**Background**

Schools and robotics clubs want a small tracked robot that drives itself round a room and avoids obstacles. Pupils program it through an Arduino Uno-format controller. They need to see how it works, reach every wire and repair it themselves. We expect to make 3,000 a year.

**Goals**

- Turn half round on the spot within 2 s, on smooth or rough floors.
- Detect walls and furniture at least 100 mm tall, from 5 cm to 3 m away, straight ahead and up to 80 degrees to either side.
- Run for 3 hours on a charge at an average of 6 W, from a 7.4 V rechargeable supply.
- Let a pupil change the batteries without tools, and take a track off and refit it with hand tools.

**Constraints**

- At most 220 mm wide, 200 mm long and 125 mm high, with wiring and with anything that moves at its furthest.
- At most 700 g with batteries.
- At least 12 mm of ground clearance between the tracks.
- Loads: 0.078 N m at each driving wheel when stalled; 50 N from a thumb on the batteries; a 20 N head-on bump on the obstacle sensor.
- The controller is 68.6 x 53.3 mm. From its corner at the power jack, its 3.2 mm holes lie at (13.97, 2.54), (15.24, 50.8), (66.04, 7.62) and (66.04, 35.56). Its USB socket must stay reachable.
- One switch must cut power to every drive.
- Use is indoors, on dry floors.

The maker is an educational-kit firm with a general workshop for sheet, wood, metal and electronics, and outside suppliers for moulding, casting, pressing, machining, printing, circuit boards and catalogue parts.

# The design

**Turning decides the tracks**

A tracked robot turns by dragging its tracks sideways, so I size the drive for that. I allow 0.6 kg, or 5.9 N. Each track has only a sprocket and an idler, 103 mm apart, so the weight rests under those two and not along the whole run. The resisting moment is then about friction x weight x length / 2. At a friction of 0.5 that is 0.15 N m, or 1.05 N of thrust from each track, with track centres 145 mm apart. At the sprocket's 25.25 mm pitch radius this takes 0.026 N m. At a friction of 0.8 it takes 0.042 N m.

A 1:48 plastic gear motor stalls at 0.078 N m, and I count on 0.02 N m in continuous use. Turns ask more than that, but on charged cells they last only a second or two and stay well below stall. Stretching the tracks to the 200 mm limit would put the wheels 142 mm apart and need 0.058 N m on a rough floor, three quarters of the stall torque, so I stay with thirteen links in each straight run. A rubber belt would climb better, but its grip would keep the motors at the high figure in every turn. Hard plastic links slide more easily.

The pitch is 7.9 mm with 20 teeth, so a turn of the sprocket moves the track 158 mm. At 200 rpm that is 0.53 m/s unloaded. Each track holds 46 links.

**Where things sit**

The chassis is a deck, 80 x 140 mm, between two side plates 87 mm apart, all in 3 mm plywood. At 3,000 a year laser cutting needs no tooling, and pupils can drill the deck for their own additions. Four moulded ABS angle brackets join the three sheets. Tapping screws cut their own threads in the brackets, so there are no loose nuts in the corners.

The cells go at the rear, the controller in the middle and the sensor in front, all uncovered. The gearboxes lie under the cells and their motors reach forward under the controller, which leaves the front for the servo's body and its lead. Laid lengthwise, the controller would turn its USB socket toward either the cells or the sensor head, with no room for a cable's plug. Laid crosswise, its USB socket opens over the right track.

The motor driver hangs under the deck on 12 mm standoffs. Its heat sink ends 15.4 mm above the floor, higher than the side plates' lower edge at 14 mm.

**Keeping the wheel's load off the motor**

A thumb near the end of a cell puts about 40 N on one sprocket: 50 x (72.5 + 34) / 145 = 37 N, plus a share of the weight. With the sprocket directly on the gear motor, that load would act 31.5 mm out on a nylon shaft with a section modulus of about 10 mm³. The stress would be over 100 MPa, which is too much for nylon.

So a moulded PA6 bearing sits between gearbox and side plate, and its tube reaches out through the plate. The sprocket's long hub runs in a 9 mm land at the tube's end. That land spans both the plane of the teeth and the middle of the track. The tube's root has a section modulus of 207 mm³, so 40 N gives 40 x 29 / 207 = 5.6 MPa. The land sees about 0.5 MPa on average. The motor's shaft now carries only the torque, through its two flats, and a light side push in turns.

The idler turns on a steel sleeve, clamped to the side plate by an M4 bolt in a slot. Sliding it 2 mm either way from the middle tightens or slackens the track. Both wheels are acetal, which runs dry on nylon and on steel.

**Links and pins**

One link serves both tracks, turned end for end. At 276,000 a year it earns a mould with side cores for the pin bores. Four knuckles on each side interleave with the next link's. One knuckle has a 3.2 mm window, where a sprocket tooth pulls on a 3.6 mm barrel. At stall the pull is 0.078 / 0.02525 = 3.1 N.

Two guide horns straddle the wheels. They touch the drum after about 0.3 mm of side shift, before a tooth meets its window's cheek at 0.5 mm. The inner lug stops 1.6 mm short of the side plate's screw heads.

Each pin is 1.5 mm cold-headed steel, knurled under its head to grip one link, and the next link turns on its shank. The free bore is set back by half its play, so the taut track has the sprocket's pitch.

**One sensor that looks round**

Three fixed ultrasonic sensors would leave gaps between their 15 degree beams. One sensor on a micro servo covers the whole arc, 90 degrees each way. The head weighs about 17 g at some 20 mm from the axis. Moving it 60 degrees in 0.11 s takes about 0.0024 N m, against the 0.06 N m I count on from the servo.

The bracket is one strip of 3 mm acrylic, bent hot. A 20 N bump acts 21 mm above the horn and bends the foot at its screw line with 420 N mm, or 11 MPa. The central M2 screw holds the foot down with about 120 N.

**Power and wires**

Two protected 18650 cells of 2,600 mAh give 7.4 V and 19.2 Wh. They snap into an open holder. The positive lead runs through a 2.5 A resettable fuse and a 3 A latching switch to the driver. Both motors stalled at 0.9 A and the servo stalled together draw about 2.4 A.

The L298N bridge drops about 2 V and leaves the motors 5 to 6 V, or 4 V near empty. I took it as a chip that pupils can easily read up on, but the loss stays open. A separate 5 V converter on the driver feeds the servo, so its current stays out of the controller's regulator. It isn't drawn in the model yet.

Supply, motor and control leads end in keyed plugs under the deck. Signals on top are loose jumpers, so that pupils can rewire them. The sensor's wires have slack for the full pan. A bead of hot-melt holds the servo's plug clear of the left track.

**Putting it together**

The deck gets its standoffs, servo, buzzer, receiver and driver first. Each side plate is built up with brackets, bearing, motor and sprocket, then screwed to the deck. The deck screws must go in before the cell holder covers the rear ones.

Each track is pinned into a loop on the bench and hung on the sprocket with the idler loose inside it. The axle bolt then goes in and draws the track taut along its slot. With that bolt out the track comes off again and no pin is disturbed. Controller, holder, sensor head, wires and cells follow.

**Check against the brief**

- Width: met, 193 of 220 mm over the links.
- Length: met, 174 of 200 mm with the head at its worst angle.
- Height: met with the head near the middle, about 110 of 125 mm over the highest wire; the bracket ends at 101 mm. How far the loose wires rise at full pan is to be tested.
- Mass: met. I budget 540 g, and a piece-by-piece estimate comes to 594 g, above that budget but within the limit of 700 g.
- Ground clearance: met, 14 mm against 12 mm.
- Half turn within 2 s: missed on nearly empty cells, otherwise to be tested. I estimate 0.9 s on a smooth floor and 1.5 s on a rough one. On nearly empty cells, with 4 V at the motors, the rough turn takes over 3 s: a miss, so a bridge with less drop is needed. There are no encoders, so turns are timed and the setting must suit the floor.
- Detection: met for walls on the module's rating of 2 cm to 4 m; furniture that is soft or only 100 mm tall is to be tested. The sensor sits 89 mm up, so it misses low objects close by.
- Looking sideways: the head turns 90 degrees each way, but its loose wires may hang in the beam there. To be tested.
- Running time: not shown. New cells give 19.2 / 6 = 3.2 h against 3 h, on rated capacity only. Aged cells will fall short, so 18650 cells of higher capacity must be chosen and their discharge measured.
- Stall torque: met, at 3.1 N of track pull and 78 / (0.22 x 5 x 3.7²) = 5 MPa of shear in the nylon shaft, which bears about 30. The motors' continuous rating is my assumption, and a turn on a rough floor asks about twice as much for a second or two. Their heating in frequent turns is to be tested.
- Thumb load: met by calculation, 5.6 MPa in the bearing tube and about 30 MPa in the deck, against some 60 for birch plywood with its face grain across the robot. The model names neither birch nor grain yet; both must be specified. The side plates' bending and the screws' grip in the ABS brackets are to be tested.
- Bump: met by calculation in the bracket when central, at 11 MPa against about 70 for acrylic; the servo's output bearing is to be tested. On one transducer, 13 mm off the axis, 20 N makes 0.26 N m and overpowers the servo's 0.18 N m, so the head is pushed round. The effect on its gears is to be tested, and a slipping coupling at the horn must be added to spare them.
- Controller: met, on its four holes with the USB socket open.
- Single switch: met. It cuts all three drives, but there is no separate emergency button.
- Service: met for cells and tracks. Cells lift out by hand, and a track needs a hex key and a spanner. Reaching every wire isn't shown: some need the cell holder or the driver unscrewed, and pupils must try it.
- Dry indoor use: met; nothing is sealed.
- Volume: moulds for the repeated parts and laser cutting for the sheets suit 3,000 a year. Not costed.

design.py (build123d, millimetres) builds the pieces and their assembly, and ends with product, the parts list, where each made piece names the folder of its shop programs. Its other words: bodies: what moves as one, the first standing still; joins: how the copies of a body hold; joints: a tree, each at 0 in the pose drawn; holds_by: the pair that keeps a setting, or hand, or load; couples: gears, screws, belts and cables; rolls: how it runs on the floor; cables: drawn only; order: each copy with the way it comes from, and how far; show: about six seconds of the product at work; along: threaded on before the wire is fixed; yearly: how many are made in a year; spec: the ratings, loads, sizes and flows of such a product; drives: what moves each axis. Part 1 of 2:

FILE: design.py
import math

from build123d import *


UP = (Align.CENTER, Align.CENTER, Align.MIN)
DOWN = (Align.CENTER, Align.CENTER, Align.MAX)
GRID = 2.54  # pitch of the pin headers and the jumpers' plugs
M2_CLEAR, M25_CLEAR, M3_CLEAR, M4_CLEAR = 2.4, 2.9, 3.4, 4.5

# Track link: x runs across to the outer edge, y along the track, z toward the tread
PITCH = 7.9
LINK_IN, LINK_OUT = -22, 24  # the inner lug is the shorter, and passes the side plate's screw heads however the track sags
LANES = (-20.5, -16, -10, -4, 0, 4.5, 10, 14.5, 20)  # the knuckles point to +y and -y in turn
KNUCKLE_R = 2
KNUCKLE_PLAY = 0.3
KNUCKLE_TAPER = 0.15
BAR_ROOT, BAR_LAND = 2.8, 2.1
BAR_TOP, BAR_UNDER, LUG_TIP = 3.4, -1.2, 1.2  # heights over the pins
BAR_FROM, BAR_TO = -15.5, 19.5
NOTCHES, NOTCH_W, NOTCH_DEEP = (-6.5, 2.5, 12.5), 3, 0.6
WINDOW_X, WINDOW_W, WINDOW_ROOF = -7, 3.2, 1.9
ROOF_Y = (BAR_ROOT - (BAR_ROOT - BAR_LAND) * WINDOW_ROOF / BAR_TOP) / 2  # where the window's roof meets the bar's flank
ROLLER_D = 3.6  # the barrel in the window, on which the teeth pull
HORN_X, HORN_TIP = 12.25, -6.5  # guide horns, which meet the drum before a tooth meets its window's cheek
HORN_ROOT, HORN_END = (2.4, 2.6), (1.4, 1.6)
PIN_D, PIN_L, PIN_HEAD_D, PIN_HEAD_H = 1.5, 40.5, 2.6, 0.6
PIN_KNURL, PIN_POINT, PIN_HEAD_R = 5, 0.3, 0.25
BORE_FREE, BORE_SEAT, BORE_LEAD_IN = PIN_D + 0.25, PIN_D + 0.1, 0.2
FREE_Y = (PITCH - BORE_FREE + PIN_D) / 2  # the free bore is set back by half its play, so that the taut track has the sprocket's pitch
PIN_NECK_D = BORE_SEAT + 0.02  # the mean of a straight knurl, whose crests are 0.2 over the seat

# Wheels
TEETH = 20
RUN_LINKS = 13  # in each straight run
LINKS = TEETH + 2 * RUN_LINKS
PITCH_R = PITCH / 2 / math.sin(math.pi / TEETH)
TRACK_X = 72.5
AXLE_Z = PITCH_R + BAR_TOP
SPROCKET_Y = 56.6  # the drive is at the rear
IDLER_Y = SPROCKET_Y - RUN_LINKS * PITCH
DRUM_R, DRUM_W, WHEEL_WALL = PITCH_R - KNUCKLE_R - 0.03, 21.6, 1.8
WHEEL_DRAFT, WHEEL_FILLET = 0.6, 0.6
SPOKES, SPOKE_T, WEB_HOLE_D, WEB_HOLE_R = 5, 1.2, 8, 14
TOOTH_R, TOOTH_PLAY, FLANK_ANGLE = PITCH_R + 1.4, 0.15, 25
TOOTH_T, TOOTH_TIP, TOOTH_TAPER = 2.2, 1.2, 2.4  # the sides taper, and lead the link's window onto the tooth
HUB_D, HUB_SEAT, HUB_FLOOR, HUB_WELL_D, HUB_PLAY = 9, 8, 3, 5.2, 0.1
WEB_Z, OUTER_RIB_H = 10, 4  # the sprocket's web stands outboard of its bearing
HUB_TOP = DRUM_W / 2 - WINDOW_X  # level with the rim, so that the sprue on it is cut off flush
IDLER_HUB_D, JOURNAL_D, JOURNAL_PLAY = 10, 6, 0.2
COLLAR_D, SLEEVE_BORE, SLEEVE_CHAMFER, IDLER_FLOAT = 9, 4.2, 0.3, 0.2
FLANGE_D, FLANGE_T = 12, 2  # spreads the bolt's pull on the plywood beside the slot
WASHER_T, LARGE_WASHER_T = 0.8, 1  # ISO 7089 and ISO 7093, M4

# Chassis
PLY = 3
DECK_W, DECK_L = 80, 140
DECK_TOP = 53
DECK_UNDER = DECK_TOP - PLY
DECK_CORNER = 1.5
SIDE_IN, SIDE_L = 43.5, 136
SIDE_OUT = SIDE_IN + PLY
SIDE_LOW, SIDE_CORNER = 14, 10
TENSION_TRAVEL = 4  # the rear half of the slot slackens the track for fitting
BRACKET_L, BRACKET_PITCH, BRACKET_Y = 28, 15, 42.5
BRACKET_T, BRACKET_REACH, BRACKET_DROP, BRACKET_DRAFT = 2, 14, 9.5, 0.6
BOSS_D, BOSS_PILOT, BOSS_DEEP, BOSS_LEAD_IN = 5.8, 2.3, 7, 0.4  # for ISO 7049 tapping screws 2.9 x 9.5
BOSS_POCKET = (3, 2.6, 3)  # cores the boss out under the deck
BRACKET_SCREW_X = 34.5
BRACKET_SCREW_Z = DECK_UNDER - 6
BRACKET_YS = [end * BRACKET_Y + k * BRACKET_PITCH / 2 for end in (-1, 1) for k in (-1, 1)]
SPARE_HOLE_D, SPARE_HOLE_Y = 4.5, -60
WIRE_HOLE, WIRE_HOLE_D, EAR_SLOT = (0, -19), 12, 2.2
SLEEVE_SHOULDER = TRACK_X - DRUM_W / 2 - IDLER_FLOAT - SIDE_OUT
SLEEVE_L = SLEEVE_SHOULDER + DRUM_W + 2 * IDLER_FLOAT

# Sprocket bearing: its land lies under the middle of the track, so that the motor's shaft carries torque only
BEARING_D, BEARING_L, BEARING_LAND, BEARING_PLAY, BEARING_RELIEF = 14.6, 30, 9, 0.3, 0.4
BEARING_FLANGE, FLANGE_W, FLANGE_FROM, FLANGE_TO, FLANGE_CORNER = 2.5, 23.2, -26, 11, 2.5
BEARING_HOLE_D, PEG_HOLE_D, LEAD_IN = BEARING_D + 0.2, 4.2, 0.4
BEARING_X, GEARBOX_X = SIDE_IN - BEARING_FLANGE / 2, SIDE_IN - BEARING_FLANGE
HUB_FROM = GEARBOX_X + 1
HUB_END = HUB_FROM - (TRACK_X + WINDOW_X)  # from the plane of the teeth
WHEEL_LEAN = math.tan(math.radians(WHEEL_DRAFT))

# TT gear motor, 1:48
TT_L, TT_W, TT_T = 70, 22.5, 18.8
TT_SHAFT, TT_FLAT, TT_OUT = 5.4, 3.7, 9
TT_HX, TT_HY, TT_HOLE, TT_LUG, TT_PEG = 20.5, 17.5, 3.1, 14.3, 11
TT_PILOT = 1.7
TT_END = TT_LUG + 2.7 - TT_L
TT_TAB_X, TT_TAB_Y = TT_END + 5, 4

# Micro servo, MG90S size
SERVO_L, SERVO_W, SERVO_EARS, SERVO_EAR_T, SERVO_HX = 22.8, 12.2, 32.3, 2.5, 27.8
SERVO_UP, SERVO_DOWN, SERVO_AXIS = 6.8, 15.9, 6.1
SERVO_COLLAR_D, SERVO_COLLAR_H, SERVO_GEAR_D = 11.6, 4, 5.6
SPLINE_D, SPLINE_TEETH, SPLINE_H = 4.8, 21, 3
SERVO_MID = SERVO_AXIS - SERVO_L / 2
SERVO_LEAD_Z = 4 - SERVO_DOWN
HORN_REACH, HORN_T, HORN_PITCH = 17, 1.5, 22
SPLINE_TOP = SERVO_UP + SERVO_COLLAR_H + SPLINE_H
HORN_TOP = SPLINE_TOP + 1.2
PAN_X, PAN_Y = -SERVO_MID, -53.5
PAN_ANGLE, PAN_SWING = -26, 90

# Pan head: z = 0 is the horn's top, and the sensor looks along -y
ACRYLIC, BEND_R = 3, 3
FOOT_W, FOOT_BACK, FOOT_CORNER = 32, 6, 4
UPRIGHT_Y, UPRIGHT_W = -7.3, 47
UPRIGHT_FROM, UPRIGHT_TOP, UPRIGHT_CORNER, PLUG_WINDOW = 9, 33, 2, (13, 5)
SONAR_W, SONAR_H, SONAR_T = 45, 20, 1.6  # HC-SR04
SONAR_HOLES, SONAR_HOLE_D, SONAR_CLEAR = (40, 16), 1.8, 2.2
CAN_D, CAN_L, CAN_PITCH = 16, 13.4, 26
SONAR_Z, SONAR_PIN_DROP, CRYSTAL_Y = 21, 8.3, SONAR_H / 2 - 2.5
SONAR_LEADS = [(i * CAN_PITCH / 2, k * 5) for i in (-1, 1) for k in (-1, 1)] + [(k * 2.44, CRYSTAL_Y) for k in (-1, 1)]  # of the cans and the crystal
SPACER_L = 3  # behind the sensor
SONAR_BACK = UPRIGHT_Y - ACRYLIC - SPACER_L
SONAR_PLUG_L = 9.5

# Boards, on M2.5 nylon standoffs
PCB = 1.6
STANDOFF_H, STANDOFF_AF, BOARD_SCREW_L = 12, 5, 8  # two diameters of thread at each end
SMALL_HEAD_D, SMALL_HEAD_H = 4.5, 1.7  # JIS pan head M2.5
LEAD_HOLE_D, POST, SOCKET_H, STRIP_H, PLUG_L = 1, 0.64, 8.5, 2.5, 14
GRIP = POST - 0.04  # between a socket's springs

# Keyed side-entry connectors, JST PH and Molex Nano-Fit: pitch, end wall beyond the last pin, height, mouth before the pins, back behind them, post, hole in the board
PH, NANO_FIT = (2, 1.95, 4.8, 6.25, 1.35, 0.5, 0.75), (2.5, 1.72, 5.2, 10.38, 0.5, POST, 1.2)
NANO_PEG_Y, NANO_PEG_D = -7.18, 1.7  # the Nano-Fit's two pegs, before its pins
SHROUD, KEY_W, PLUG_DEEP, PLUG_OUT, PLUG_PLAY = 0.6, 1.2, 4.8, 2, 0.05

# Controller: outline, holes and headers of the Arduino Uno R3, from its corner at the barrel jack
UNO_AT = (-37, -20, DECK_TOP + STANDOFF_H)
UNO_OUTLINE = [(0, 0), (66.04, 0), (66.04, 2.54), (68.58, 5.08), (68.58, 37.85), (66.04, 40.39), (66.04, 51.82), (64.52, 53.34), (0, 53.34)]
UNO_HOLES, UNO_HOLE_D = [(13.97, 2.54), (15.24, 50.8), (66.04, 7.62), (66.04, 35.56)], 3.2
UNO_HEADERS = [((18.8, 50.8), "SCL SDA AREF GND D13 D12 D11 D10 D9 D8".split()), ((45.72, 50.8), "D7 D6 D5 D4 D3 D2 D1 D0".split()),
               ((27.94, 2.54), "NC IOREF RESET 3V3 5V GND1 GND2 VIN".split()), ((50.8, 2.54), "A0 A1 A2 A3 A4 A5".split())]
UNO_PINS = {name: (x + k * GRID, y) for (x, y), names in UNO_HEADERS for k, name in enumerate(names)}
ICSP_AT = (64.9, 27.94)
SPARE_ROWS = [((12.6, 22.8), "CTS DSR RI DCD".split()), ((59, 20.2), "D0 D1 5V GND".split()), ((59, 17.45), "A5 A4 5V GND".split()), ((59, 14.7), "3V3 3V3 GND GND".split())]
SPARE_ROWS += [((x, y + math.copysign(GRID, ICSP_AT[1] - y)), names) for (x, y), names in UNO_HEADERS]  # a row of free pads beside each socket
UNO_CAPACITORS, UNO_CRYSTAL = [(14.9, 10), (22.2, 9.2)], (16.6, 37.4)
USB_AT, USB_SIZE, USB_BACK = (7.5, 38.1), (16.3, 12, 10.8), 1.5  # USB 2.0 type B
USB_LEADS = [(0, 1.25, 0.92), (0, -1.25, 0.92), (-2, 1.25, 0.92), (-2, -1.25, 0.92), (-4.71, 6.02, 2.33), (-4.71, -6.02, 2.33)]
JACK_AT, JACK_SIZE, JACK_BACK = (9.2, 7.6), (14.5, 9, 11), 0.8  # for a 5.5 x 2.1 plug
JACK_LEADS = [(0, 0, 90), (-6, 0, 90), (-3, -4.7, 0)]

# Motor driver, hanging under the deck with its parts downward but for two screws
DRIVER_AT = (1.5, -7.8, DECK_UNDER - STANDOFF_H)
DRIVER_W, DRIVER_PITCH = 43, 37
BRIDGE_Y, BRIDGE_ROW, BRIDGE_BACK, BRIDGE_HOLE_Z = -1.1, 5.08, 9.6, 17.5  # L298N, Multiwatt 15
BRIDGE_LEADS = [((k - 7) * GRID / 2, BRIDGE_Y + k % 2 * BRIDGE_ROW) for k in range(15)]
SINK_Y = BRIDGE_Y + BRIDGE_BACK
SINK_W, SINK_H, SINK_BASE, SINK_FINS, FIN_T, FIN_L, SINK_PITCH, SINK_TAP, SINK_DRILL = 23, 21, 4.5, 6, 1.2, 9, 16, 6, 7.5
DRIVER_CAPACITOR = (-8.4, -5.9)
SUPPLY_AT = (-11.5, NANO_FIT[3] - DRIVER_W / 2)
CONTROL_PINS = "VIN GND IN1 ENA IN2 IN3 ENB IN4 GND2 5V".split()
# series, poles, middle of the pins and angle of the sockets for the left motor, the right motor, the cells and the control lead; their mouths lie on the board's edges
DRIVER_SOCKETS = [*((PH, 2, (side * (DRIVER_W / 2 - PH[3]), -6), side * 90) for side in (-1, 1)),
                  (NANO_FIT, 2, SUPPLY_AT, 0), (PH, len(CONTROL_PINS), (4.25, PH[3] - DRIVER_W / 2), 0)]

# Cell holder, which stands clear of the screw heads under it
HOLDER_AT = (-3, 55, DECK_TOP + STANDOFF_H)
HOLDER_L, HOLDER_W, HOLDER_H, HOLDER_END, HOLDER_WALL, HOLDER_FLOOR = 77, 41, 19, 2.2, 1.2, 1.8
CLIP_FROM, CLIP_TO, CLIP_LIP, CLIP_LEAN, HOLDER_NOTCH = 13.5, 29.5, 2.3, 0.9, 13
CELL_D, CELL_L, CELL_Y, CELL_BUTTON = 18.4, 68, 9.7, 0.8  # 18650 with its protection circuit
CELL_Z = HOLDER_FLOOR + CELL_D / 2
HOLDER_HOLES = [(-20, 0), (20, 0)]
HOLDER_RESTS = [(-11, CELL_Y), (11, -CELL_Y)]  # under each cell, to bear the thumb that snaps it in
CONTACT_W, CONTACT_T, CONTACT_DOME, SPRING_PRESS = 13, 0.4, 1, 0.3
SPRING_FREE = 8  # pressed to 2.8 at 2 N/mm, it holds the cell with 10 N, and a bare cell of 65 with 4 N
EYELET_D, EYELET_HEAD = 2, 0.4
CONTACT_X = HOLDER_L / 2 - HOLDER_END - CONTACT_T

# Fuse, switch, buzzer, infrared receiver, and the plug in the servo's lead
FUSE_AT, FUSE_SIZE, FUSE_PITCH = (19, 64.5, DECK_TOP), (16, 9.6, 3.6), 5
SWITCH_AT, SWITCH_ANGLE, SWITCH_W, SWITCH_H, BUTTON_D, BUTTON_TRAVEL = (36, 23.5, DECK_TOP), -18, 12, 7.5, 4.5, 1.2
BUZZER_AT, BUZZER_D, BUZZER_H, BUZZER_PITCH, BUZZER_EAR = (-3, 56, DECK_TOP), 17, 6, 22, 1.5
RECEIVER_AT, RECEIVER_SIZE = (0, 67.5, DECK_UNDER), (19, 17, 1.2)  # its lens stands clear behind deck and holder, toward the user
RECEIVER_HOLES = [(-7, -1), (7, -1)]
RECEIVER_SOCKET = (0, PH[3] - RECEIVER_SIZE[1] / 2)
SERVO_PLUG_AT, SERVO_PLUG_ANGLE, SERVO_PLUG_ROLL = (44.3, 46.5, 61), 16, 50
GLUE_AT, GLUE_L, GLUE_H = (SIDE_IN + PLY / 2, 51, DECK_TOP), 8, 5.5
WRAP_AT, WRAP_L = (25, 0, 89), 7
WIRE_D, LEAD_D = 1.3, 1.5  # 26 AWG jumpers, 22 AWG supply leads

# Holes in the deck
STANDOFFS_UP = [(UNO_AT[0] + x, UNO_AT[1] + y) for x, y in UNO_HOLES] + [(HOLDER_AT[0] + x, HOLDER_AT[1] + y) for x, y in HOLDER_HOLES + HOLDER_RESTS]
STANDOFFS_DOWN = [(DRIVER_AT[0] + i * DRIVER_PITCH / 2, DRIVER_AT[1] + k * DRIVER_PITCH / 2) for i in (-1, 1) for k in (-1, 1)]
BUZZER_SCREWS = [(BUZZER_AT[0] + k * BUZZER_PITCH / 2, BUZZER_AT[1]) for k in (-1, 1)]
RECEIVER_SCREWS = [(RECEIVER_AT[0] + x, RECEIVER_AT[1] + y) for x, y in RECEIVER_HOLES]
EAR_SCREWS = [(PAN_X + SERVO_MID + k * SERVO_HX / 2, PAN_Y) for k in (-1, 1)]


def make_track_link():
    half = PITCH / 2
    with BuildPart() as link:
        # tread bar, sloping down to a lug at each end
        with BuildSketch(Plane.YZ):
            Polygon((-BAR_ROOT / 2, 0), (0.1 - BAR_ROOT / 2, BAR_UNDER), (BAR_ROOT / 2 - 0.1, BAR_UNDER), (BAR_ROOT / 2, 0), (BAR_LAND / 2, BAR_TOP), (-BAR_LAND / 2, BAR_TOP), align=None)
        extrude(amount=LINK_OUT, both=True)
        with BuildSketch(Plane.XZ):
            Polygon((LINK_IN, BAR_UNDER), (LINK_OUT, BAR_UNDER), (LINK_OUT, LUG_TIP), (BAR_TO, BAR_TOP), (BAR_FROM, BAR_TOP), (LINK_IN, LUG_TIP), align=None)
            with Locations(*[(x, BAR_TOP) for x in NOTCHES]):
                Trapezoid(NOTCH_W + 1.2, 2 * NOTCH_DEEP, 45, rotation=180, mode=Mode.SUBTRACT)
        extrude(amount=BAR_ROOT, both=True, mode=Mode.INTERSECT)
        # four tapered knuckles to each side
        for first, way in ((0, 1), (1, -1)):
            tip = half + KNUCKLE_R + 0.5
            with BuildPart():
                with BuildSketch(Plane.YZ):
                    Polygon(*[(0, BAR_UNDER), (way * half, BAR_UNDER), (way * half, KNUCKLE_R), (0, KNUCKLE_R)][::way], align=None)
                    with Locations((way * half, 0)):
                        Circle(KNUCKLE_R)
                extrude(amount=LINK_OUT, both=True)
                with BuildSketch():
                    for a, b in zip(LANES[first::2], LANES[first + 1::2]):
                        with Locations(((a + b) / 2, way * tip / 2)):
                            Trapezoid(b - a - KNUCKLE_PLAY + 2 * half * KNUCKLE_TAPER, tip, 90 - math.degrees(math.atan(KNUCKLE_TAPER)), rotation=90 - 90 * way)
                extrude(amount=BAR_TOP, both=True, mode=Mode.INTERSECT)
        # guide horns
        for x in (-HORN_X, HORN_X):
            with BuildSketch(Plane.XY.offset(BAR_UNDER)):
                with Locations((x, 0)):
                    Rectangle(*HORN_ROOT)
            with BuildSketch(Plane.XY.offset(HORN_TIP)):
                with Locations((x, 0)):
                    Rectangle(*HORN_END)
            loft()
        # window for the sprocket's tooth
        with BuildSketch(Plane.YZ.offset(WINDOW_X)):
            Polygon((-half, -half), (PITCH, -half), (PITCH, BAR_TOP), (BAR_LAND / 2, BAR_TOP), (ROOF_Y, WINDOW_ROOF), (-half, WINDOW_ROOF), align=None)
            with Locations((FREE_Y, 0)):
                Circle(ROLLER_D / 2, mode=Mode.SUBTRACT)
        extrude(amount=WINDOW_W / 2, both=True, mode=Mode.SUBTRACT)
        # the pin's knurl bites into the outer knuckle of one link, and the next link turns on its shank
        for y, d, start, end in link_bores():
            with BuildSketch(Plane.YZ.offset(start)):
                with Locations((y, 0)):
                    Circle(d / 2)
            extrude(amount=end - start, mode=Mode.SUBTRACT)
        # lead-in where the pin enters each of the two links
        for y, d, start in link_mouths():
            with Locations(Plane.YZ.offset(start) * Pos(y, 0, 0)):
                Cone(d / 2, d / 2 + BORE_LEAD_IN, 4 * BORE_LEAD_IN, align=UP, mode=Mode.SUBTRACT)
    return link.part


def link_bores():
    """Place along the track, diameter, and the two ends of each core pin."""
    free_meet, seat_meet = (LANES[3] + LANES[4]) / 2, (LANES[4] + LANES[5]) / 2
    return [(FREE_Y, BORE_FREE, LINK_IN, free_meet), (FREE_Y, BORE_FREE, free_meet, LINK_OUT),
            (-PITCH / 2, BORE_SEAT, LINK_IN, seat_meet), (-PITCH / 2, BORE_SEAT, seat_meet, LINK_OUT)]


def link_mouths():
    """Place along the track, diameter, and start of the lead-in of each bore."""
    return [(y, d, lane - 4 * BORE_LEAD_IN) for y, d, lane in ((FREE_Y, BORE_FREE, LANES[-2]), (-PITCH / 2, BORE_SEAT, LANES[-1]))]


def make_track_pin():
    with BuildPart() as pin:
        Cylinder(PIN_D / 2, PIN_L, align=DOWN)
        chamfer(pin.edges().sort_by(Axis.Z)[0], PIN_POINT)
        Cylinder(PIN_NECK_D / 2, PIN_KNURL, align=DOWN)
        Cylinder(PIN_HEAD_D / 2, PIN_HEAD_H, align=UP)
        fillet(pin.edges().sort_by(Axis.Z)[-1], PIN_HEAD_R)
    return pin.part


def drum_section(low, high, web=0):
    """Rim and web of a wheel: the tread is drafted both ways from z = 0, the rim's inside both ways from the web."""
    inner, under, over = DRUM_R - WHEEL_WALL - 0.2, web - WHEEL_WALL / 2, web + WHEEL_WALL / 2
    with BuildSketch(Plane.XZ) as section:
        Polygon((0, under), (inner, under), (inner + (web - low) * WHEEL_LEAN, low), (DRUM_R + low * WHEEL_LEAN, low), (DRUM_R, 0),
                (DRUM_R - high * WHEEL_LEAN, high), (inner + (high - web) * WHEEL_LEAN, high), (inner, over), (0, over), align=None)
        fillet(section.vertices().sort_by_distance((inner, web, 0))[:2], WHEEL_FILLET)
    return section.sketch


def hub_roots(wheel, web=0):
    """Where the hub meets the web."""
    circles = wheel.edges().filter_by(GeomType.CIRCLE)
    return [e for e in circles if abs(abs(e.arc_center.Z - web) - WHEEL_WALL / 2) < 0.01 and HUB_D / 2 < e.radius < HUB_D]


def hub_radius(x):
    """Of the sprocket's hub, at that distance from the robot's middle."""
    return HUB_D / 2 + (x - HUB_FROM) * WHEEL_LEAN


def spoke(corners):
    """A rib in the XZ plane that thins away from the web."""
    reach = max((z for _, z in corners), key=abs)
    with BuildPart() as rib:
        with BuildSketch(Plane.XZ):
            Polygon(*corners, align=None)
        extrude(amount=SPOKE_T, both=True)
        with BuildSketch(Plane.YZ):
            with Locations((0, reach / 2)):
                Trapezoid(SPOKE_T + 0.2, abs(reach), 90 - WHEEL_DRAFT, rotation=0 if reach > 0 else 180)
        extrude(amount=DRUM_R, mode=Mode.INTERSECT)
    return rib.part


def make_sprocket():
    """z = 0 is the plane of the teeth, +z is outward."""
    low, high = -DRUM_W / 2 - WINDOW_X, DRUM_W / 2 - WINDOW_X
    seat, floor = ROLLER_D / 2 + TOOTH_PLAY, HUB_END + HUB_SEAT + HUB_FLOOR
    flank, root = math.radians(FLANK_ANGLE), hub_radius(TRACK_X + WINDOW_X + WEB_Z)
    section = drum_section(low, high, WEB_Z)
    inner_rib = spoke([(BEARING_D / 2 + 2, 0), (DRUM_R - 1, -WEB_Z), (DRUM_R - 1, 0)])
    outer_rib = spoke([(HUB_D / 2 - 0.5, 0), (DRUM_R - 1, 0), (DRUM_R - 1, OUTER_RIB_H), (HUB_D / 2 - 0.5, OUTER_RIB_H)])
    with BuildPart() as sprocket:
        # ring of teeth, which taper to their tips
        with BuildSketch(Plane.XZ):
            Polygon((DRUM_R - 1, 0), (TOOTH_R, 0), (TOOTH_R, TOOTH_TIP / 2), (TOOTH_R - TOOTH_TAPER, TOOTH_T / 2), (DRUM_R - 1, TOOTH_T / 2), align=None)
            mirror(about=Plane.XZ)
        revolve(axis=Axis.Z)
        with BuildSketch():
            with PolarLocations(PITCH_R, TEETH, 180 / TEETH):
                Circle(seat)
                Polygon((-seat * math.sin(flank), -seat * math.cos(flank)), (2, -seat / math.cos(flank) - 2 * math.tan(flank)),
                        (2, seat / math.cos(flank) + 2 * math.tan(flank)), (-seat * math.sin(flank), seat * math.cos(flank)), align=None)
        extrude(amount=TOOTH_T, both=True, mode=Mode.SUBTRACT)
        revolve(section, Axis.Z)
        # the hub is the journal, and reaches through the bearing to the motor
        with BuildSketch(Plane.XZ):
            Polygon((0, HUB_END), (HUB_D / 2 - LEAD_IN, HUB_END), (hub_radius(HUB_FROM + LEAD_IN), HUB_END + LEAD_IN), (root, WEB_Z),
                    (root - (HUB_TOP - WEB_Z) * WHEEL_LEAN, HUB_TOP), (0, HUB_TOP), align=None)
        revolve(axis=Axis.Z)
        fillet(hub_roots(sprocket, WEB_Z), WHEEL_FILLET)
        with Locations((0, 0, WEB_Z)):
            with PolarLocations(0, SPOKES):
                add([inner_rib, outer_rib])
            with PolarLocations(WEB_HOLE_R, SPOKES, 180 / SPOKES):
                Cylinder(WEB_HOLE_D / 2, 2 * WHEEL_WALL, mode=Mode.SUBTRACT)
        # seat for the 5.4 shaft with two flats of a TT gear motor
        with BuildSketch(Plane.XY.offset(HUB_END)):
            Circle((TT_SHAFT + HUB_PLAY) / 2)
            Rectangle(TT_FLAT + HUB_PLAY, HUB_D, mode=Mode.INTERSECT)
        extrude(amount=HUB_SEAT, mode=Mode.SUBTRACT)
        with Locations((0, 0, HUB_END)):
            Cone(TT_SHAFT / 2 + LEAD_IN, TT_FLAT / 2 - 0.1, 1.2, align=UP, mode=Mode.SUBTRACT)
        with BuildSketch(Plane.XY.offset(floor)):
            Circle(HUB_WELL_D / 2)
        extrude(amount=HUB_TOP - floor, taper=-WHEEL_DRAFT, mode=Mode.SUBTRACT)
        Cylinder(M2_CLEAR / 2, -2 * HUB_END, mode=Mode.SUBTRACT)
    return sprocket.part


def make_sprocket_bearing():
    """The flange lies about z = 0 between gearbox and side plate, and the tube passes out through the plate along +z; +x is to the rear."""
    face = BEARING_FLANGE / 2
    end = face + BEARING_L
    land = end - BEARING_LAND
    inner, outer = (hub_radius(BEARING_X + z) + BEARING_PLAY / 2 for z in (land, end))
    with BuildPart() as bearing:
        with BuildSketch():
            with Locations(((FLANGE_FROM + FLANGE_TO) / 2, 0)):
                RectangleRounded(FLANGE_TO - FLANGE_FROM, FLANGE_W, FLANGE_CORNER)
        extrude(amount=face, both=True, taper=2)
        with Locations(*[(-TT_HX, k * TT_HY / 2) for k in (-1, 1)]):
            Hole(M3_CLEAR / 2)
        with Locations((-TT_PEG, 0)):
            Hole(PEG_HOLE_D / 2)
        with BuildSketch(Plane.XZ) as tube:
            Polygon((0, face), (BEARING_D / 2, face), (BEARING_D / 2 - BEARING_L * WHEEL_LEAN, end), (0, end), align=None)
            chamfer(tube.vertices().group_by(Axis.Y)[-1].sort_by(Axis.X)[-1], LEAD_IN)
        revolve(axis=Axis.Z)
        # the bore is relieved up to the land, which has the draft of the hub
        with BuildSketch(Plane.XZ):
            Polygon((0, -face), (inner + BEARING_RELIEF + (land + face) * WHEEL_LEAN, -face), (inner + BEARING_RELIEF, land - BEARING_RELIEF), (inner, land),
                    (outer - LEAD_IN * WHEEL_LEAN, end - LEAD_IN), (outer + LEAD_IN, end), (0, end), align=None)
        revolve(axis=Axis.Z, mode=Mode.SUBTRACT)
    return bearing.part


def make_idler():
    """Alike on both faces."""
    section = drum_section(-DRUM_W / 2, DRUM_W / 2)
    ribs = [spoke([(IDLER_HUB_D / 2 - 1, 0), (DRUM_R - 1, 0), (DRUM_R - 1, way * DRUM_W / 4), (IDLER_HUB_D / 2 - 1, way * DRUM_W / 3)][::way]) for way in (1, -1)]
    with BuildPart() as idler:
        revolve(section, Axis.Z)
        with BuildSketch():
            Circle(IDLER_HUB_D / 2)
        extrude(amount=DRUM_W / 2, both=True, taper=1)
        fillet(hub_roots(idler), WHEEL_FILLET)
        with PolarLocations(0, SPOKES):
            add(ribs)
        with PolarLocations(WEB_HOLE_R, SPOKES, 180 / SPOKES):
            Cylinder(WEB_HOLE_D / 2, 2 * WHEEL_WALL, mode=Mode.SUBTRACT)
        with BuildSketch():
            Circle((JOURNAL_D + JOURNAL_PLAY) / 2)
        extrude(amount=DRUM_W / 2, both=True, taper=-WHEEL_DRAFT, mode=Mode.SUBTRACT)
        with Locations(Pos(0, 0, DRUM_W / 2), Pos(0, 0, -DRUM_W / 2) * Rot(180, 0, 0)):
            Cone(JOURNAL_D / 2, JOURNAL_D / 2 + 0.6, 0.6, align=DOWN, mode=Mode.SUBTRACT)  # lead-in
    return idler.part


def make_axle_sleeve():
    """Stands on the side plate at z = 0."""
    with BuildPart() as sleeve:
        Cylinder(FLANGE_D / 2, FLANGE_T, align=UP)
        Cylinder(COLLAR_D / 2, SLEEVE_SHOULDER, align=UP)
        Cylinder(JOURNAL_D / 2, SLEEVE_L, align=UP)
        rims = sleeve.edges().filter_by(GeomType.CIRCLE).group_by(Axis.Z)
        chamfer([step.sort_by(SortBy.RADIUS)[-1] for step in rims[1:]], SLEEVE_CHAMFER)
        Cylinder(SLEEVE_BORE / 2, SLEEVE_L, align=UP, mode=Mode.SUBTRACT)
    return sleeve.part


def make_side_plate():
    """x runs along the robot, y is the height above the floor."""
    with BuildPart() as plate:
        with BuildSketch() as outline:
            with Locations((0, (DECK_TOP + SIDE_LOW) / 2)):
                Rectangle(SIDE_L, DECK_TOP - SIDE_LOW)
            fillet(outline.vertices().group_by(Axis.Y)[0], SIDE_CORNER)
            fillet(outline.vertices().group_by(Axis.Y)[-1], DECK_CORNER)
            with Locations(*[(y, BRACKET_SCREW_Z) for y in BRACKET_YS], *[(SPROCKET_Y - TT_HX, AXLE_Z + k * TT_HY / 2) for k in (-1, 1)]):
                Circle(M3_CLEAR / 2, mode=Mode.SUBTRACT)
            with Locations((SPROCKET_Y, AXLE_Z)):
                Circle(BEARING_HOLE_D / 2, mode=Mode.SUBTRACT)
            with Locations((IDLER_Y, AXLE_Z)):
                SlotCenterToCenter(TENSION_TRAVEL, M4_CLEAR, mode=Mode.SUBTRACT)
        extrude(amount=PLY)
    return plate.part


def make_deck():
    with BuildPart() as deck:
        with BuildSketch():
            RectangleRounded(DECK_W, DECK_L, DECK_CORNER)
            with Locations(*[(side * BRACKET_SCREW_X, y) for side in (-1, 1) for y in BRACKET_YS]):
                Circle(M3_CLEAR / 2, mode=Mode.SUBTRACT)
            with Locations(*[(side * BRACKET_SCREW_X, SPARE_HOLE_Y) for side in (-1, 1)]):
                Circle(SPARE_HOLE_D / 2, mode=Mode.SUBTRACT)
            with Locations(WIRE_HOLE):
                Circle(WIRE_HOLE_D / 2, mode=Mode.SUBTRACT)
            # window for a micro servo, with slots for its ear screws
            with Locations((PAN_X + SERVO_MID, PAN_Y)):
                Rectangle(SERVO_L + 0.4, SERVO_W + 0.5, mode=Mode.SUBTRACT)
                SlotCenterToCenter(SERVO_HX, EAR_SLOT, mode=Mode.SUBTRACT)
            with Locations(*STANDOFFS_UP, *STANDOFFS_DOWN):
                Circle(M25_CLEAR / 2, mode=Mode.SUBTRACT)
            with Locations(*BUZZER_SCREWS, *RECEIVER_SCREWS):
                Circle(M2_CLEAR / 2, mode=Mode.SUBTRACT)
        extrude(amount=PLY)
    return deck.part


def make_angle_bracket():
    """The corner between deck and side plate lies along y; the legs point to -x and -z."""
    lean = math.tan(math.radians(BRACKET_DRAFT))
    deck_hole, side_hole = BRACKET_SCREW_X - SIDE_IN, BRACKET_SCREW_Z - DECK_UNDER
    rows = [(0, k * BRACKET_PITCH / 2, 0) for k in (-1, 1)]
    with BuildPart() as boss:
        with BuildSketch():
            with Locations((deck_hole, 0)):
                Circle(BOSS_D / 2)
                Rectangle(-deck_hole - BRACKET_T / 2, BOSS_D, align=(Align.MIN, Align.CENTER))
        extrude(amount=side_hole - BOSS_D / 2, taper=BRACKET_DRAFT)
        fillet(boss.faces().sort_by(Axis.Z)[0].edges().sort_by(Axis.X)[:-1], 1)
    with BuildPart() as bracket:
        with BuildSketch(Plane.XZ) as section:
            Polygon((0, 0), (-BRACKET_REACH, 0), (-BRACKET_REACH + 0.1, -BRACKET_T), (-BRACKET_T, -BRACKET_T),
                    (-BRACKET_T + (BRACKET_DROP - BRACKET_T) * lean, -BRACKET_DROP), (0, -BRACKET_DROP), align=None)
            fillet(section.vertices().sort_by_distance((-BRACKET_T, -BRACKET_T, 0))[0], 0.6)
        extrude(amount=BRACKET_L / 2, both=True)
        with BuildSketch(Plane.YZ):
            with Locations((0, -BRACKET_DROP / 2)):
                Trapezoid(BRACKET_L, BRACKET_DROP, 89, rotation=180)
        extrude(amount=-BRACKET_REACH, mode=Mode.INTERSECT)
        # two bosses, in each of which a deck screw and a side screw cut their threads
        with Locations(*rows):
            add(boss.part)
            with Locations((deck_hole, 0, 0), Pos(0, 0, side_hole) * Rot(0, 90, 0)):
                Cylinder(BOSS_PILOT / 2, BOSS_DEEP, align=DOWN, mode=Mode.SUBTRACT)
                Cone(BOSS_PILOT / 2, BOSS_PILOT / 2 + BOSS_LEAD_IN, BOSS_LEAD_IN, align=DOWN, mode=Mode.SUBTRACT)
        with BuildSketch():
            with Locations(*[(deck_hole / 2 - 0.3, y) for _, y, _ in rows]):
                RectangleRounded(*BOSS_POCKET[:2], 0.6)
        extrude(amount=-BOSS_POCKET[2], taper=2, mode=Mode.SUBTRACT)
    return bracket.part


def make_sensor_bracket():
    """One sheet of acrylic, bent hot: a foot on the horn, and an upright behind the sensor."""
    front = UPRIGHT_Y - ACRYLIC
    with BuildPart() as bracket:
        with BuildSketch(Plane.YZ) as section:
            Polygon((FOOT_BACK, 0), (FOOT_BACK, ACRYLIC), (UPRIGHT_Y, ACRYLIC), (UPRIGHT_Y, UPRIGHT_TOP), (front, UPRIGHT_TOP), (front, 0), align=None)
            fillet(section.vertices().sort_by_distance((UPRIGHT_Y, ACRYLIC, 0))[0], BEND_R)
            fillet(section.vertices().sort_by_distance((front, 0, 0))[0], BEND_R + ACRYLIC)
        extrude(amount=UPRIGHT_W / 2, both=True)
        with BuildSketch(Plane.XZ) as face:
            with Locations((0, (UPRIGHT_FROM + UPRIGHT_TOP) / 2)):
                Rectangle(UPRIGHT_W, UPRIGHT_TOP - UPRIGHT_FROM)
            Rectangle(FOOT_W, UPRIGHT_TOP)
            fillet([v for v in face.vertices() if v.Y > 0], UPRIGHT_CORNER)
            with Locations((0, SONAR_Z)):
                with GridLocations(*SONAR_HOLES, 2, 2):
                    Circle(SONAR_CLEAR / 2, mode=Mode.SUBTRACT)  # the HC-SR04's holes, 40 apart
            with Locations((0, SONAR_Z - SONAR_PIN_DROP)):
                RectangleRounded(*PLUG_WINDOW, 1, mode=Mode.SUBTRACT)
        extrude(amount=FOOT_W, both=True, mode=Mode.INTERSECT)
        fillet(bracket.edges().filter_by(Axis.Z).group_by(Axis.Y)[-1], FOOT_CORNER)
        # the middle screw clamps foot and horn onto the spline, and takes a bump; the outer two carry only the torque
        with GridLocations(HORN_PITCH / 2, 1, 3, 1):
            Cylinder(M2_CLEAR / 2, 3 * ACRYLIC, mode=Mode.SUBTRACT)
    return bracket.part


def pin_row(count, pitch=GRID):
    """Places along x of a header's pins, about its middle."""
    return [((k - (count - 1) / 2) * pitch, 0) for k in range(count)]


def icsp_pins():
    return [(ICSP_AT[0] + x, ICSP_AT[1] + y) for y, _ in pin_row(3)[::-1] for x, _ in pin_row(2)]


def make_controller_board():
    with BuildPart() as board:
        with BuildSketch():
            Polygon(*UNO_OUTLINE, align=None)
            with Locations(*UNO_HOLES):
                Circle(UNO_HOLE_D / 2, mode=Mode.SUBTRACT)
            with Locations(*UNO_PINS.values(), *icsp_pins(), *[(x + k * GRID, y) for (x, y), names in SPARE_ROWS for k in range(len(names))]):
                Circle(LEAD_HOLE_D / 2, mode=Mode.SUBTRACT)
            for x, y, d in USB_LEADS:
                with Locations((USB_AT[0] + x, USB_AT[1] + y)):
                    Circle(d / 2, mode=Mode.SUBTRACT)
            for x, y, angle in JACK_LEADS:
                with Locations((JACK_AT[0] + x, JACK_AT[1] + y)):
                    SlotOverall(3, 1, angle, mode=Mode.SUBTRACT)
        extrude(amount=PCB)
    return board.part


def make_driver_board():
    with BuildPart() as board:
        with BuildSketch():
            RectangleRounded(DRIVER_W, DRIVER_W, 1.5)
            with GridLocations(DRIVER_PITCH, DRIVER_PITCH, 2, 2):
                Circle(M25_CLEAR / 2, mode=Mode.SUBTRACT)
            with Locations((0, SINK_Y + SINK_BASE / 2)):
                with GridLocations(SINK_PITCH, 1, 2, 1):
                    Circle(M2_CLEAR / 2, mode=Mode.SUBTRACT)
            with Locations(*BRIDGE_LEADS):
                Circle(LEAD_HOLE_D / 2, mode=Mode.SUBTRACT)
            for (pitch, *_, hole), poles, at, angle in DRIVER_SOCKETS:
                with Locations(Location(at, angle)):
                    with Locations(*pin_row(poles, pitch)):
                        Circle(hole / 2, mode=Mode.SUBTRACT)
            with Locations((SUPPLY_AT[0], SUPPLY_AT[1] + NANO_PEG_Y)):
                with Locations(*pin_row(2, NANO_FIT[0])):
                    Circle(NANO_PEG_D / 2, mode=Mode.SUBTRACT)
        extrude(amount=PCB)
    return board.part


def sink_section():
    gap = (SINK_W - SINK_FINS * FIN_T) / (SINK_FINS - 1)
    with BuildSketch() as section:
        Rectangle(SINK_W, SINK_BASE + FIN_L, align=(Align.CENTER, Align.MIN))
        with Locations((0, SINK_BASE + FIN_L)):
            with GridLocations(gap + FIN_T, 1, SINK_FINS - 1, 1):
                RectangleRounded(gap, 2 * FIN_L, 1, mode=Mode.SUBTRACT)
        fillet(section.vertices().group_by(Axis.Y)[0] + section.vertices().group_by(Axis.Y)[-1], 0.4)
    return section.sketch


def make_heat_sink():
    """Stands on the board, with the chip's face on y = 0."""
    section = sink_section()
    with BuildPart() as sink:
        extrude(section, amount=SINK_H)
        with BuildSketch(Plane.XZ):
            with Locations((0, BRIDGE_HOLE_Z)):
                Circle(3 / 2)
        extrude(amount=-SINK_BASE - 1, mode=Mode.SUBTRACT)
        with Locations((0, SINK_BASE / 2, 0)):
            with GridLocations(SINK_PITCH, 1, 2, 1):
                Cylinder(2 / 2, SINK_TAP, align=UP, mode=Mode.SUBTRACT)
                Cylinder(1.6 / 2, SINK_DRILL, align=UP, mode=Mode.SUBTRACT)
    return sink.part


# Standard parts and bought units


def pan_screw(d, length, head_d, head_h, point=0.12):
    """A pan head with a cross recess; the shank points to -z."""
    with BuildPart() as screw:
        Cylinder(head_d / 2, head_h, align=UP)
        fillet(screw.edges().sort_by(Axis.Z)[-1], 0.55 * head_h)
        Cylinder(d / 2, length, align=DOWN)
        chamfer(screw.edges().sort_by(Axis.Z)[0], point * d)
        with Locations((0, 0, head_h)):
            Box(0.52 * head_d, 0.13 * head_d, 1.1 * head_h, mode=Mode.SUBTRACT)
            Box(0.13 * head_d, 0.52 * head_d, 1.1 * head_h, mode=Mode.SUBTRACT)
    return screw.part


def make_axle_bolt():
    with BuildPart() as bolt:
        Cylinder(3.5, 4, align=UP)
        Cylinder(2, 50, align=DOWN)
        chamfer([bolt.edges().sort_by(Axis.Z)[k] for k in (0, -1)], 0.4)
        with BuildSketch(Plane.XY.offset(4)):
            RegularPolygon(1.5, 6, major_radius=False)
        extrude(amount=-2.2, mode=Mode.SUBTRACT)
    return bolt.part


def make_holder_screw():
    with BuildPart() as screw:
        Cone(1.25, 2.35, 1.1, align=DOWN)
        Cylinder(1.25, BOARD_SCREW_L, align=DOWN)
        Box(2.4, 0.6, 1.8, mode=Mode.SUBTRACT)
        Box(0.6, 2.4, 1.8, mode=Mode.SUBTRACT)
    return screw.part


def hexagon(d, flats, height):
    """A nut or standoff, with its flats across y."""
    with BuildPart() as nut:
        Cylinder(0.59 * flats, height, align=UP)
        chamfer(nut.edges().filter_by(GeomType.CIRCLE), 0.07 * flats)
        with BuildSketch():
            RegularPolygon(flats / 2, 6, major_radius=False)
            Circle(d / 2, mode=Mode.SUBTRACT)
        extrude(amount=height, mode=Mode.INTERSECT)
    return nut.part


def ring(bore, outside, height):
    with BuildPart() as washer:
        Cylinder(outside / 2, height, align=UP)
        Cylinder(bore / 2, height, align=UP, mode=Mode.SUBTRACT)
    return washer.part


def lock_nut(d, flats, body_h, height):
    body, collar = hexagon(d, flats, body_h), ring(d, 0.94 * flats, height)
    with BuildPart() as nut:
        add([body, collar])
        chamfer(nut.edges().group_by(Axis.Z)[-1].sort_by(SortBy.RADIUS)[-1], d / 8)
    return nut.part


def make_gearbox():
    """The side with the peg lies on z = 0, the shaft is the z axis, the motor lies at -x."""
    with BuildPart() as box:
        with Locations((-7.5, 0, 0)):
            Box(37.6, TT_W, TT_T, align=UP)
        fillet(box.edges().filter_by(Axis.Z).group_by(Axis.X)[-1], 5)
        fillet(box.edges().filter_by(Axis.Z).group_by(Axis.X)[0], 1.5)
        chamfer(box.faces().sort_by(Axis.Z)[-1].edges() + box.faces().sort_by(Axis.Z)[0].edges(), 0.5)
        with BuildSketch(Plane.XY.offset(TT_T / 2 + 2)):
            with Locations((-7.5, 0)):
                Rectangle(50, 50)
                RectangleRounded(37, TT_W - 0.6, 4.7, mode=Mode.SUBTRACT)
        extrude(amount=0.3, mode=Mode.SUBTRACT)  # seam of the two shells
        with Locations((TT_LUG - 3, 0, TT_T / 2)):
            Box(6, 5.4, 3)
        with Locations((TT_LUG, 0, TT_T / 2)):
            Cylinder(2.7, 3)
            Cylinder(TT_HOLE / 2, 4, mode=Mode.SUBTRACT)
        with Locations((0, 0, TT_T)):
            Cylinder(4.5, 0.8)
        with Locations((-TT_PEG, 0, 0)):
            Cylinder(2, 2, align=DOWN)
        with Locations(*[(-16, k * (TT_W / 2 - 0.1), TT_T / 2) for k in (-1, 1)]):
            Box(2, 1.8, 3)  # hooks for the strap
        with Locations(*[(-TT_HX, k * TT_HY / 2, 0) for k in (-1, 1)]):
            Cylinder(TT_HOLE / 2, 3 * TT_T, mode=Mode.SUBTRACT)
        Cylinder(TT_SHAFT / 2 + 0.1, 3 * TT_T, mode=Mode.SUBTRACT)
    return box.part


def make_motor_can():
    with BuildPart() as motor:
        with BuildSketch(Plane.YZ.offset(-26.3)):
            with Locations((0, TT_T / 2)):
                Circle(10.1)
                Rectangle(21, 15.1, mode=Mode.INTERSECT)
        extrude(amount=TT_END + 29.3)
        with Locations((TT_END + 2, 0, TT_T / 2)):
            Cylinder(5, 2, rotation=(0, 90, 0))  # rear bearing
        with Locations(*[(TT_TAB_X, k * TT_TAB_Y, TT_T / 2 + 8.2) for k in (-1, 1)]):
            Box(0.4, 2.2, 2)  # solder tabs
    return motor.part


def make_motor_strap():
    with BuildPart() as strap:
        with Locations(((TT_END - 14) / 2, 0, TT_T / 2)):
            Box(-14 - TT_END, TT_W + 1.8, 5.4)
        with Locations((TT_END + 31, 0, TT_T / 2)):
            Box(60, TT_W + 0.2, 6, mode=Mode.SUBTRACT)
        with Locations((-16, 0, TT_T / 2)):
            Box(2.4, TT_W + 4, 3.4, mode=Mode.SUBTRACT)
    return strap.part


def make_output_shaft():
    with BuildPart() as shaft:
        with BuildSketch(Plane.XY.offset(-TT_OUT)):
            Circle(TT_SHAFT / 2)
            Rectangle(TT_FLAT, TT_SHAFT, mode=Mode.INTERSECT)
        extrude(amount=TT_T + 2 * TT_OUT)
        with Locations((0, 0, TT_T / 2)):
            Cylinder(TT_SHAFT / 2, TT_T - 1)  # round in its bearings
        with Locations((0, 0, TT_T + TT_OUT), (0, 0, -TT_OUT)):
            Cylinder(TT_PILOT / 2, 14, mode=Mode.SUBTRACT)
    return shaft.part


def make_servo_case():
    """The ears' underside lies on z = 0, and the output is the z axis."""
    with BuildPart() as case:
        with Locations((SERVO_MID, 0, -SERVO_DOWN)):
            Box(SERVO_L, SERVO_W, SERVO_UP + SERVO_DOWN, align=UP)
        fillet(case.edges().filter_by(Axis.Z), 0.6)
        for z in (-1, 3 - SERVO_DOWN):  # seams between lid, middle and floor
            with BuildSketch(Plane.XY.offset(z)):
                with Locations((SERVO_MID, 0)):
                    Rectangle(SERVO_L + 1, SERVO_W + 1)
                    Rectangle(SERVO_L - 0.5, SERVO_W - 0.5, mode=Mode.SUBTRACT)
            extrude(amount=0.25, mode=Mode.SUBTRACT)
        with BuildSketch():
            with Locations((SERVO_MID, 0)):
                RectangleRounded(SERVO_EARS, SERVO_W - 1, 1)
                with GridLocations(SERVO_HX, 1, 2, 1):
                    Circle(EAR_SLOT / 2, mode=Mode.SUBTRACT)
        extrude(amount=SERVO_EAR_T)
        with BuildSketch(Plane.XY.offset(SERVO_UP)):
            Circle(SERVO_COLLAR_D / 2)
            with Locations((-SERVO_COLLAR_D / 2 - 0.8, 0)):
                Circle(SERVO_GEAR_D / 2)
        extrude(amount=SERVO_COLLAR_H)
        with Locations((0, 0, SERVO_UP)):
            Cylinder(SPLINE_D / 2 + 0.05, SERVO_COLLAR_H, align=UP, mode=Mode.SUBTRACT)
        with Locations((SERVO_AXIS, 0, SERVO_LEAD_Z)):
            Box(3, 4.2, 1.7, mode=Mode.SUBTRACT)  # where the lead comes out
    return case.part


def spline_section():
    """The 21-tooth spline of a micro servo."""
    with BuildSketch() as section:
        Circle(SPLINE_D / 2)
        with PolarLocations(SPLINE_D / 2, SPLINE_TEETH):
            Rectangle(0.35, 0.35, rotation=45, mode=Mode.SUBTRACT)
    return section.sketch


def make_servo_output():
    teeth = Pos(0, 0, SPLINE_TOP) * spline_section()
    with BuildPart() as output:
        extrude(teeth, amount=-SPLINE_H)
        with Locations((0, 0, SERVO_UP)):
            Cylinder(SPLINE_D / 2, SERVO_COLLAR_H, align=UP)
        with Locations((0, 0, SPLINE_TOP)):
            Cylinder(1, 5, align=DOWN, mode=Mode.SUBTRACT)
    return output.part


def make_servo_horn():
    """Its top lies on z = 0."""
    teeth = Pos(0, 0, SPLINE_TOP - HORN_TOP) * spline_section()
    with BuildPart() as horn:
        with BuildSketch():
            Polygon((0, -3.5), (HORN_REACH - 2, -2), (HORN_REACH - 2, 2), (0, 3.5), (2 - HORN_REACH, 2), (2 - HORN_REACH, -2), align=None)
            with GridLocations(2 * HORN_REACH - 4, 1, 2, 1):
                Circle(2)
                Circle(0.6, mode=Mode.SUBTRACT)
            with GridLocations(HORN_PITCH, 1, 2, 1):
                Circle(1.1, mode=Mode.SUBTRACT)
        extrude(amount=-HORN_T)
        Cylinder(3.6, 3.7, align=DOWN)
        extrude(teeth, amount=-SPLINE_H, mode=Mode.SUBTRACT)
        Cylinder(1.1, 2 * HORN_T, mode=Mode.SUBTRACT)
    return horn.part


def make_sonar_board():
    """The back lies on z = 0, the cans point to +z, the header is at -y."""
    with BuildPart() as board:
        with BuildSketch():
            RectangleRounded(SONAR_W, SONAR_H, 0.5)
            with GridLocations(*SONAR_HOLES, 2, 2):
                Circle(SONAR_HOLE_D / 2, mode=Mode.SUBTRACT)
            with Locations(*SONAR_LEADS):
                Circle(LEAD_HOLE_D / 2, mode=Mode.SUBTRACT)
        extrude(amount=SONAR_T)
    return board.part


def make_sonar_cans():
    with BuildPart() as cans:
        with Locations((0, 0, SONAR_T)):
            with GridLocations(CAN_PITCH, 1, 2, 1):
                Cylinder(CAN_D / 2, CAN_L, align=UP)
        fillet(cans.edges().group_by(Axis.Z)[-1], 0.8)
        with Locations((0, 0, SONAR_T + CAN_L)):
            with GridLocations(CAN_PITCH, 1, 2, 1):
                Cylinder(CAN_D / 2 - 1.6, 1, align=DOWN, mode=Mode.SUBTRACT)
        with BuildSketch(Plane.XY.offset(SONAR_T)):
            with Locations((0, CRYSTAL_Y)):
                SlotOverall(10, 3.8)  # crystal
        extrude(amount=3.5)
        # their leads, and the solder on the board's back
        with Locations(*SONAR_LEADS):
            Cylinder(LEAD_HOLE_D / 2, SONAR_T, align=UP)
            Cone(0.4, 0.9, 1.3, align=DOWN)
    return cans.part


def make_sonar_parts():
    """Gauze in the cans, the chips on the back, and the four-pin header."""
    with BuildPart() as parts:
        with Locations((0, 0, SONAR_T + CAN_L - 1)):
            with GridLocations(CAN_PITCH, 1, 2, 1):
                Cylinder(CAN_D / 2 - 1.6, 0.4, align=UP)
        with GridLocations(CAN_PITCH, 1, 2, 1):
            Box(4, 8, 1.5, align=DOWN)
        Box(9, 4, 1.5, align=DOWN)
        with Locations((0, -SONAR_PIN_DROP, 0)):
            Box(4 * GRID, GRID, STRIP_H, align=DOWN)
            with Locations(*pin_row(4)):
                Box(POST, POST, STRIP_H + 6, align=DOWN)
    return parts.part

def pin_socket(count):
    with BuildPart() as socket:
        Box(count * GRID, 2.5, SOCKET_H, align=UP)
        with Locations(*pin_row(count)):
            Box(0.6, 0.3, 3, align=DOWN)
            with Locations((0, 0, SOCKET_H)):
                Box(GRIP, GRIP, 6.5, align=DOWN, mode=Mode.SUBTRACT)
                Box(1.4, 1.4, 0.8, align=DOWN, mode=Mode.SUBTRACT)
    return socket.part


def pin_header(count, rows=1):
    with BuildPart() as header:
        Box(count * GRID, rows * GRID, STRIP_H, align=UP)
        with Locations((0, 0, -3)):
            with GridLocations(GRID, GRID, count, rows):
                Box(POST, POST, 3 + STRIP_H + 6, align=UP)
    return header.part


def socket_plug(count, length=PLUG_L):
    """A crimp housing that goes over header pins; its mouth is on z = 0."""
    with BuildPart() as plug:
        Box(count * GRID - 0.04, 2.5, length, align=UP)
        with Locations(*pin_row(count)):
            Box(GRIP, GRIP, 6.5, align=UP, mode=Mode.SUBTRACT)
            with Locations((0, 0, length)):
                Box(1.8, 1.8, 2, align=DOWN, mode=Mode.SUBTRACT)
            with Locations((0, 1.25, 4)):
                Box(1.4, 0.6, 2, mode=Mode.SUBTRACT)  # latch window
    return plug.part


def pin_plug(count):
    """A crimp housing with pins, which point to -z."""
    with BuildPart() as plug:
        Box(count * GRID - 0.14, 2.4, PLUG_L, align=UP)
        with Locations(*pin_row(count)):
            Box(POST, POST, 6, align=DOWN)
            with Locations((0, 0, PLUG_L)):
                Box(1.8, 1.8, 2, align=DOWN, mode=Mode.SUBTRACT)
            with Locations((0, 1.2, 4)):
                Box(1.4, 0.6, 2, mode=Mode.SUBTRACT)  # latch window
    return plug.part


def make_usb_socket():
    length, width, height = USB_SIZE
    with BuildPart() as socket:
        with Locations((USB_BACK - length / 2, 0, 0)):
            Box(length, width, height, align=UP)
        fillet(socket.edges().filter_by(Axis.X).group_by(Axis.Z)[-1], 0.6)
        with BuildSketch(Plane.YZ.offset(USB_BACK - length)) as mouth:
            with Locations((0, height / 2)):
                Rectangle(8.45, 7.8)
                chamfer(mouth.vertices().group_by(Axis.Y)[-1], 1.5)
                Rectangle(5.6, 3.2, mode=Mode.SUBTRACT)
        extrude(amount=8.9, mode=Mode.SUBTRACT)
        for x, y, d in USB_LEADS:
            with Locations((x, y, 0.5)):
                Cylinder(d / 2 - 0.15, 3.5, align=DOWN)
    return socket.part


def make_barrel_jack():
    length, width, height = JACK_SIZE
    mouth = Plane.YZ.offset(JACK_BACK - length)
    with BuildPart() as jack:
        with BuildSketch(mouth):
            Rectangle(width, height, align=(Align.CENTER, Align.MIN))
        extrude(amount=3.5)
        with BuildSketch(mouth):
            Rectangle(width, 6.5, align=(Align.CENTER, Align.MIN))
            with Locations((0, 6.5)):
                Circle(4.1)
        extrude(amount=length)
        with BuildSketch(mouth):
            with Locations((0, 6.5)):
                Circle(3.15)
                Circle(1, mode=Mode.SUBTRACT)
        extrude(amount=10, mode=Mode.SUBTRACT)
        for x, y, angle in JACK_LEADS:
            with Locations(Location((x, y, 3), angle)):
                Box(2, 0.6, 6, align=DOWN)
        # the centre pin's tab runs up the back to its rivet
        with BuildSketch(Plane.YZ.offset(JACK_BACK)):
            with Locations((0, 4.5)):
                SlotCenterToCenter(4, 3.6, 90)
        extrude(amount=0.3)
        with Locations(Plane.YZ.offset(JACK_BACK) * Pos(0, 6.5, 0)):
            Cone(1.3, 0.9, 0.9, align=UP)
    return jack.part


def make_capacitor():
    """Surface-mount can, 6.3 x 5.4, with its plus toward -y."""
    with BuildPart() as capacitor:
        Box(6.6, 6.6, 1, align=UP)
        chamfer(capacitor.edges().filter_by(Axis.Z).group_by(Axis.Y)[0], 1.1)
        Cylinder(3.15, 5.4, align=UP)
        fillet(capacitor.edges().sort_by(Axis.Z)[-1], 0.4)
        Box(0.7, 7.8, 0.2, align=UP)
    return capacitor.part


def make_crystal():
    """HC-49 can for surface mounting."""
    with BuildPart() as crystal:
        Box(11.4, 4.7, 0.8, align=UP)
        with BuildSketch():
            SlotOverall(10.2, 3.8)
        extrude(amount=4)
        fillet(crystal.faces().sort_by(Axis.Z)[-1].edges(), 0.5)
        Box(12.7, 0.7, 0.2, align=UP)
    return crystal.part


def make_bridge_chip():
    """L298N, in the driver board's coordinates, with the board's face on z = 0."""
    with BuildPart() as chip:
        with Locations((0, SINK_Y - 0.8, 3)):
            Box(20, 1.6, 17.5, align=UP)
        with Locations((0, SINK_Y - 2.5, 3)):
            Box(20, 5, 10.7, align=UP)
        with Locations((0, SINK_Y, BRIDGE_HOLE_Z)):
            Cylinder(1.9, 4, rotation=(90, 0, 0), mode=Mode.SUBTRACT)
        with Locations(*[(x, y, -3) for x, y in BRIDGE_LEADS]):
            Box(0.7, 0.5, 6.5, align=UP)
        with Locations(*[(x, y + BRIDGE_ROW / 2, 3) for x, y in BRIDGE_LEADS[::2]]):
            Box(0.7, BRIDGE_ROW, 0.5, align=UP)
    return chip.part


def keyed_socket(series, poles, tails=3):
    """Stands on the board with its solder tails along x; the mouth is toward -y, and has a keyway in its roof."""
    pitch, end, height, mouth, back, post, _ = series
    width, front = (poles - 1) * pitch + 2 * end, (Align.CENTER, Align.MIN, Align.CENTER)
    with BuildPart() as socket:
        with Locations((0, -mouth, height / 2)):
            Box(width, mouth + back, height, align=front)
            Box(width - 2 * SHROUD, PLUG_DEEP, height - 2 * SHROUD, align=front, mode=Mode.SUBTRACT)
            with Locations((0, 0, height / 2)):
                Box(KEY_W, PLUG_DEEP, 2 * SHROUD, align=front, mode=Mode.SUBTRACT)
            with Locations(*[(x, 1.5, 0) for x, _ in pin_row(poles, pitch)]):
                Box(post, PLUG_DEEP, post, align=front)
        if tails:
            with Locations(*pin_row(poles, pitch)):
                Box(post, post, tails, align=DOWN)
    return socket.part


def make_supply_socket():
    body = keyed_socket(NANO_FIT, 2)
    with BuildPart() as socket:
        add(body)
        with Locations(*[(x, NANO_PEG_Y) for x, _ in pin_row(2, NANO_FIT[0])]):
            Cylinder(NANO_PEG_D / 2 - PLUG_PLAY, 3, align=DOWN)
    return socket.part


def keyed_plug(series, poles):
    """The crimp housing as it sits in its socket."""
    pitch, end, height, mouth, _, post, _ = series
    width, thick = (poles - 1) * pitch + 2 * (end - SHROUD - PLUG_PLAY), height - 2 * (SHROUD + PLUG_PLAY)
    front, rear = (Align.CENTER, Align.MIN, Align.CENTER), (Align.CENTER, Align.MAX, Align.CENTER)
    with BuildPart() as plug:
        with Locations((0, PLUG_DEEP - mouth, height / 2)):
            Box(width, PLUG_DEEP + PLUG_OUT, thick, align=rear)
            chamfer(plug.faces().sort_by(Axis.Y)[-1].edges(), 0.3)
            with Locations((0, -0.3, thick / 2)):
                Box(KEY_W - 2 * PLUG_PLAY, PLUG_DEEP, 2 * SHROUD, align=rear)  # key
            with Locations(*pin_row(poles, pitch)):
                Box(post - POST + GRIP, PLUG_DEEP - 1, post - POST + GRIP, align=rear, mode=Mode.SUBTRACT)
        with Locations((0, -mouth - PLUG_OUT, height / 2)):
            Box(width + 2 * SHROUD, 1, height - SHROUD, align=front)  # grip
            with Locations(*pin_row(poles, pitch)):
                Box(pitch - 0.5, 2, pitch - 0.5, align=front, mode=Mode.SUBTRACT)
    return plug.part
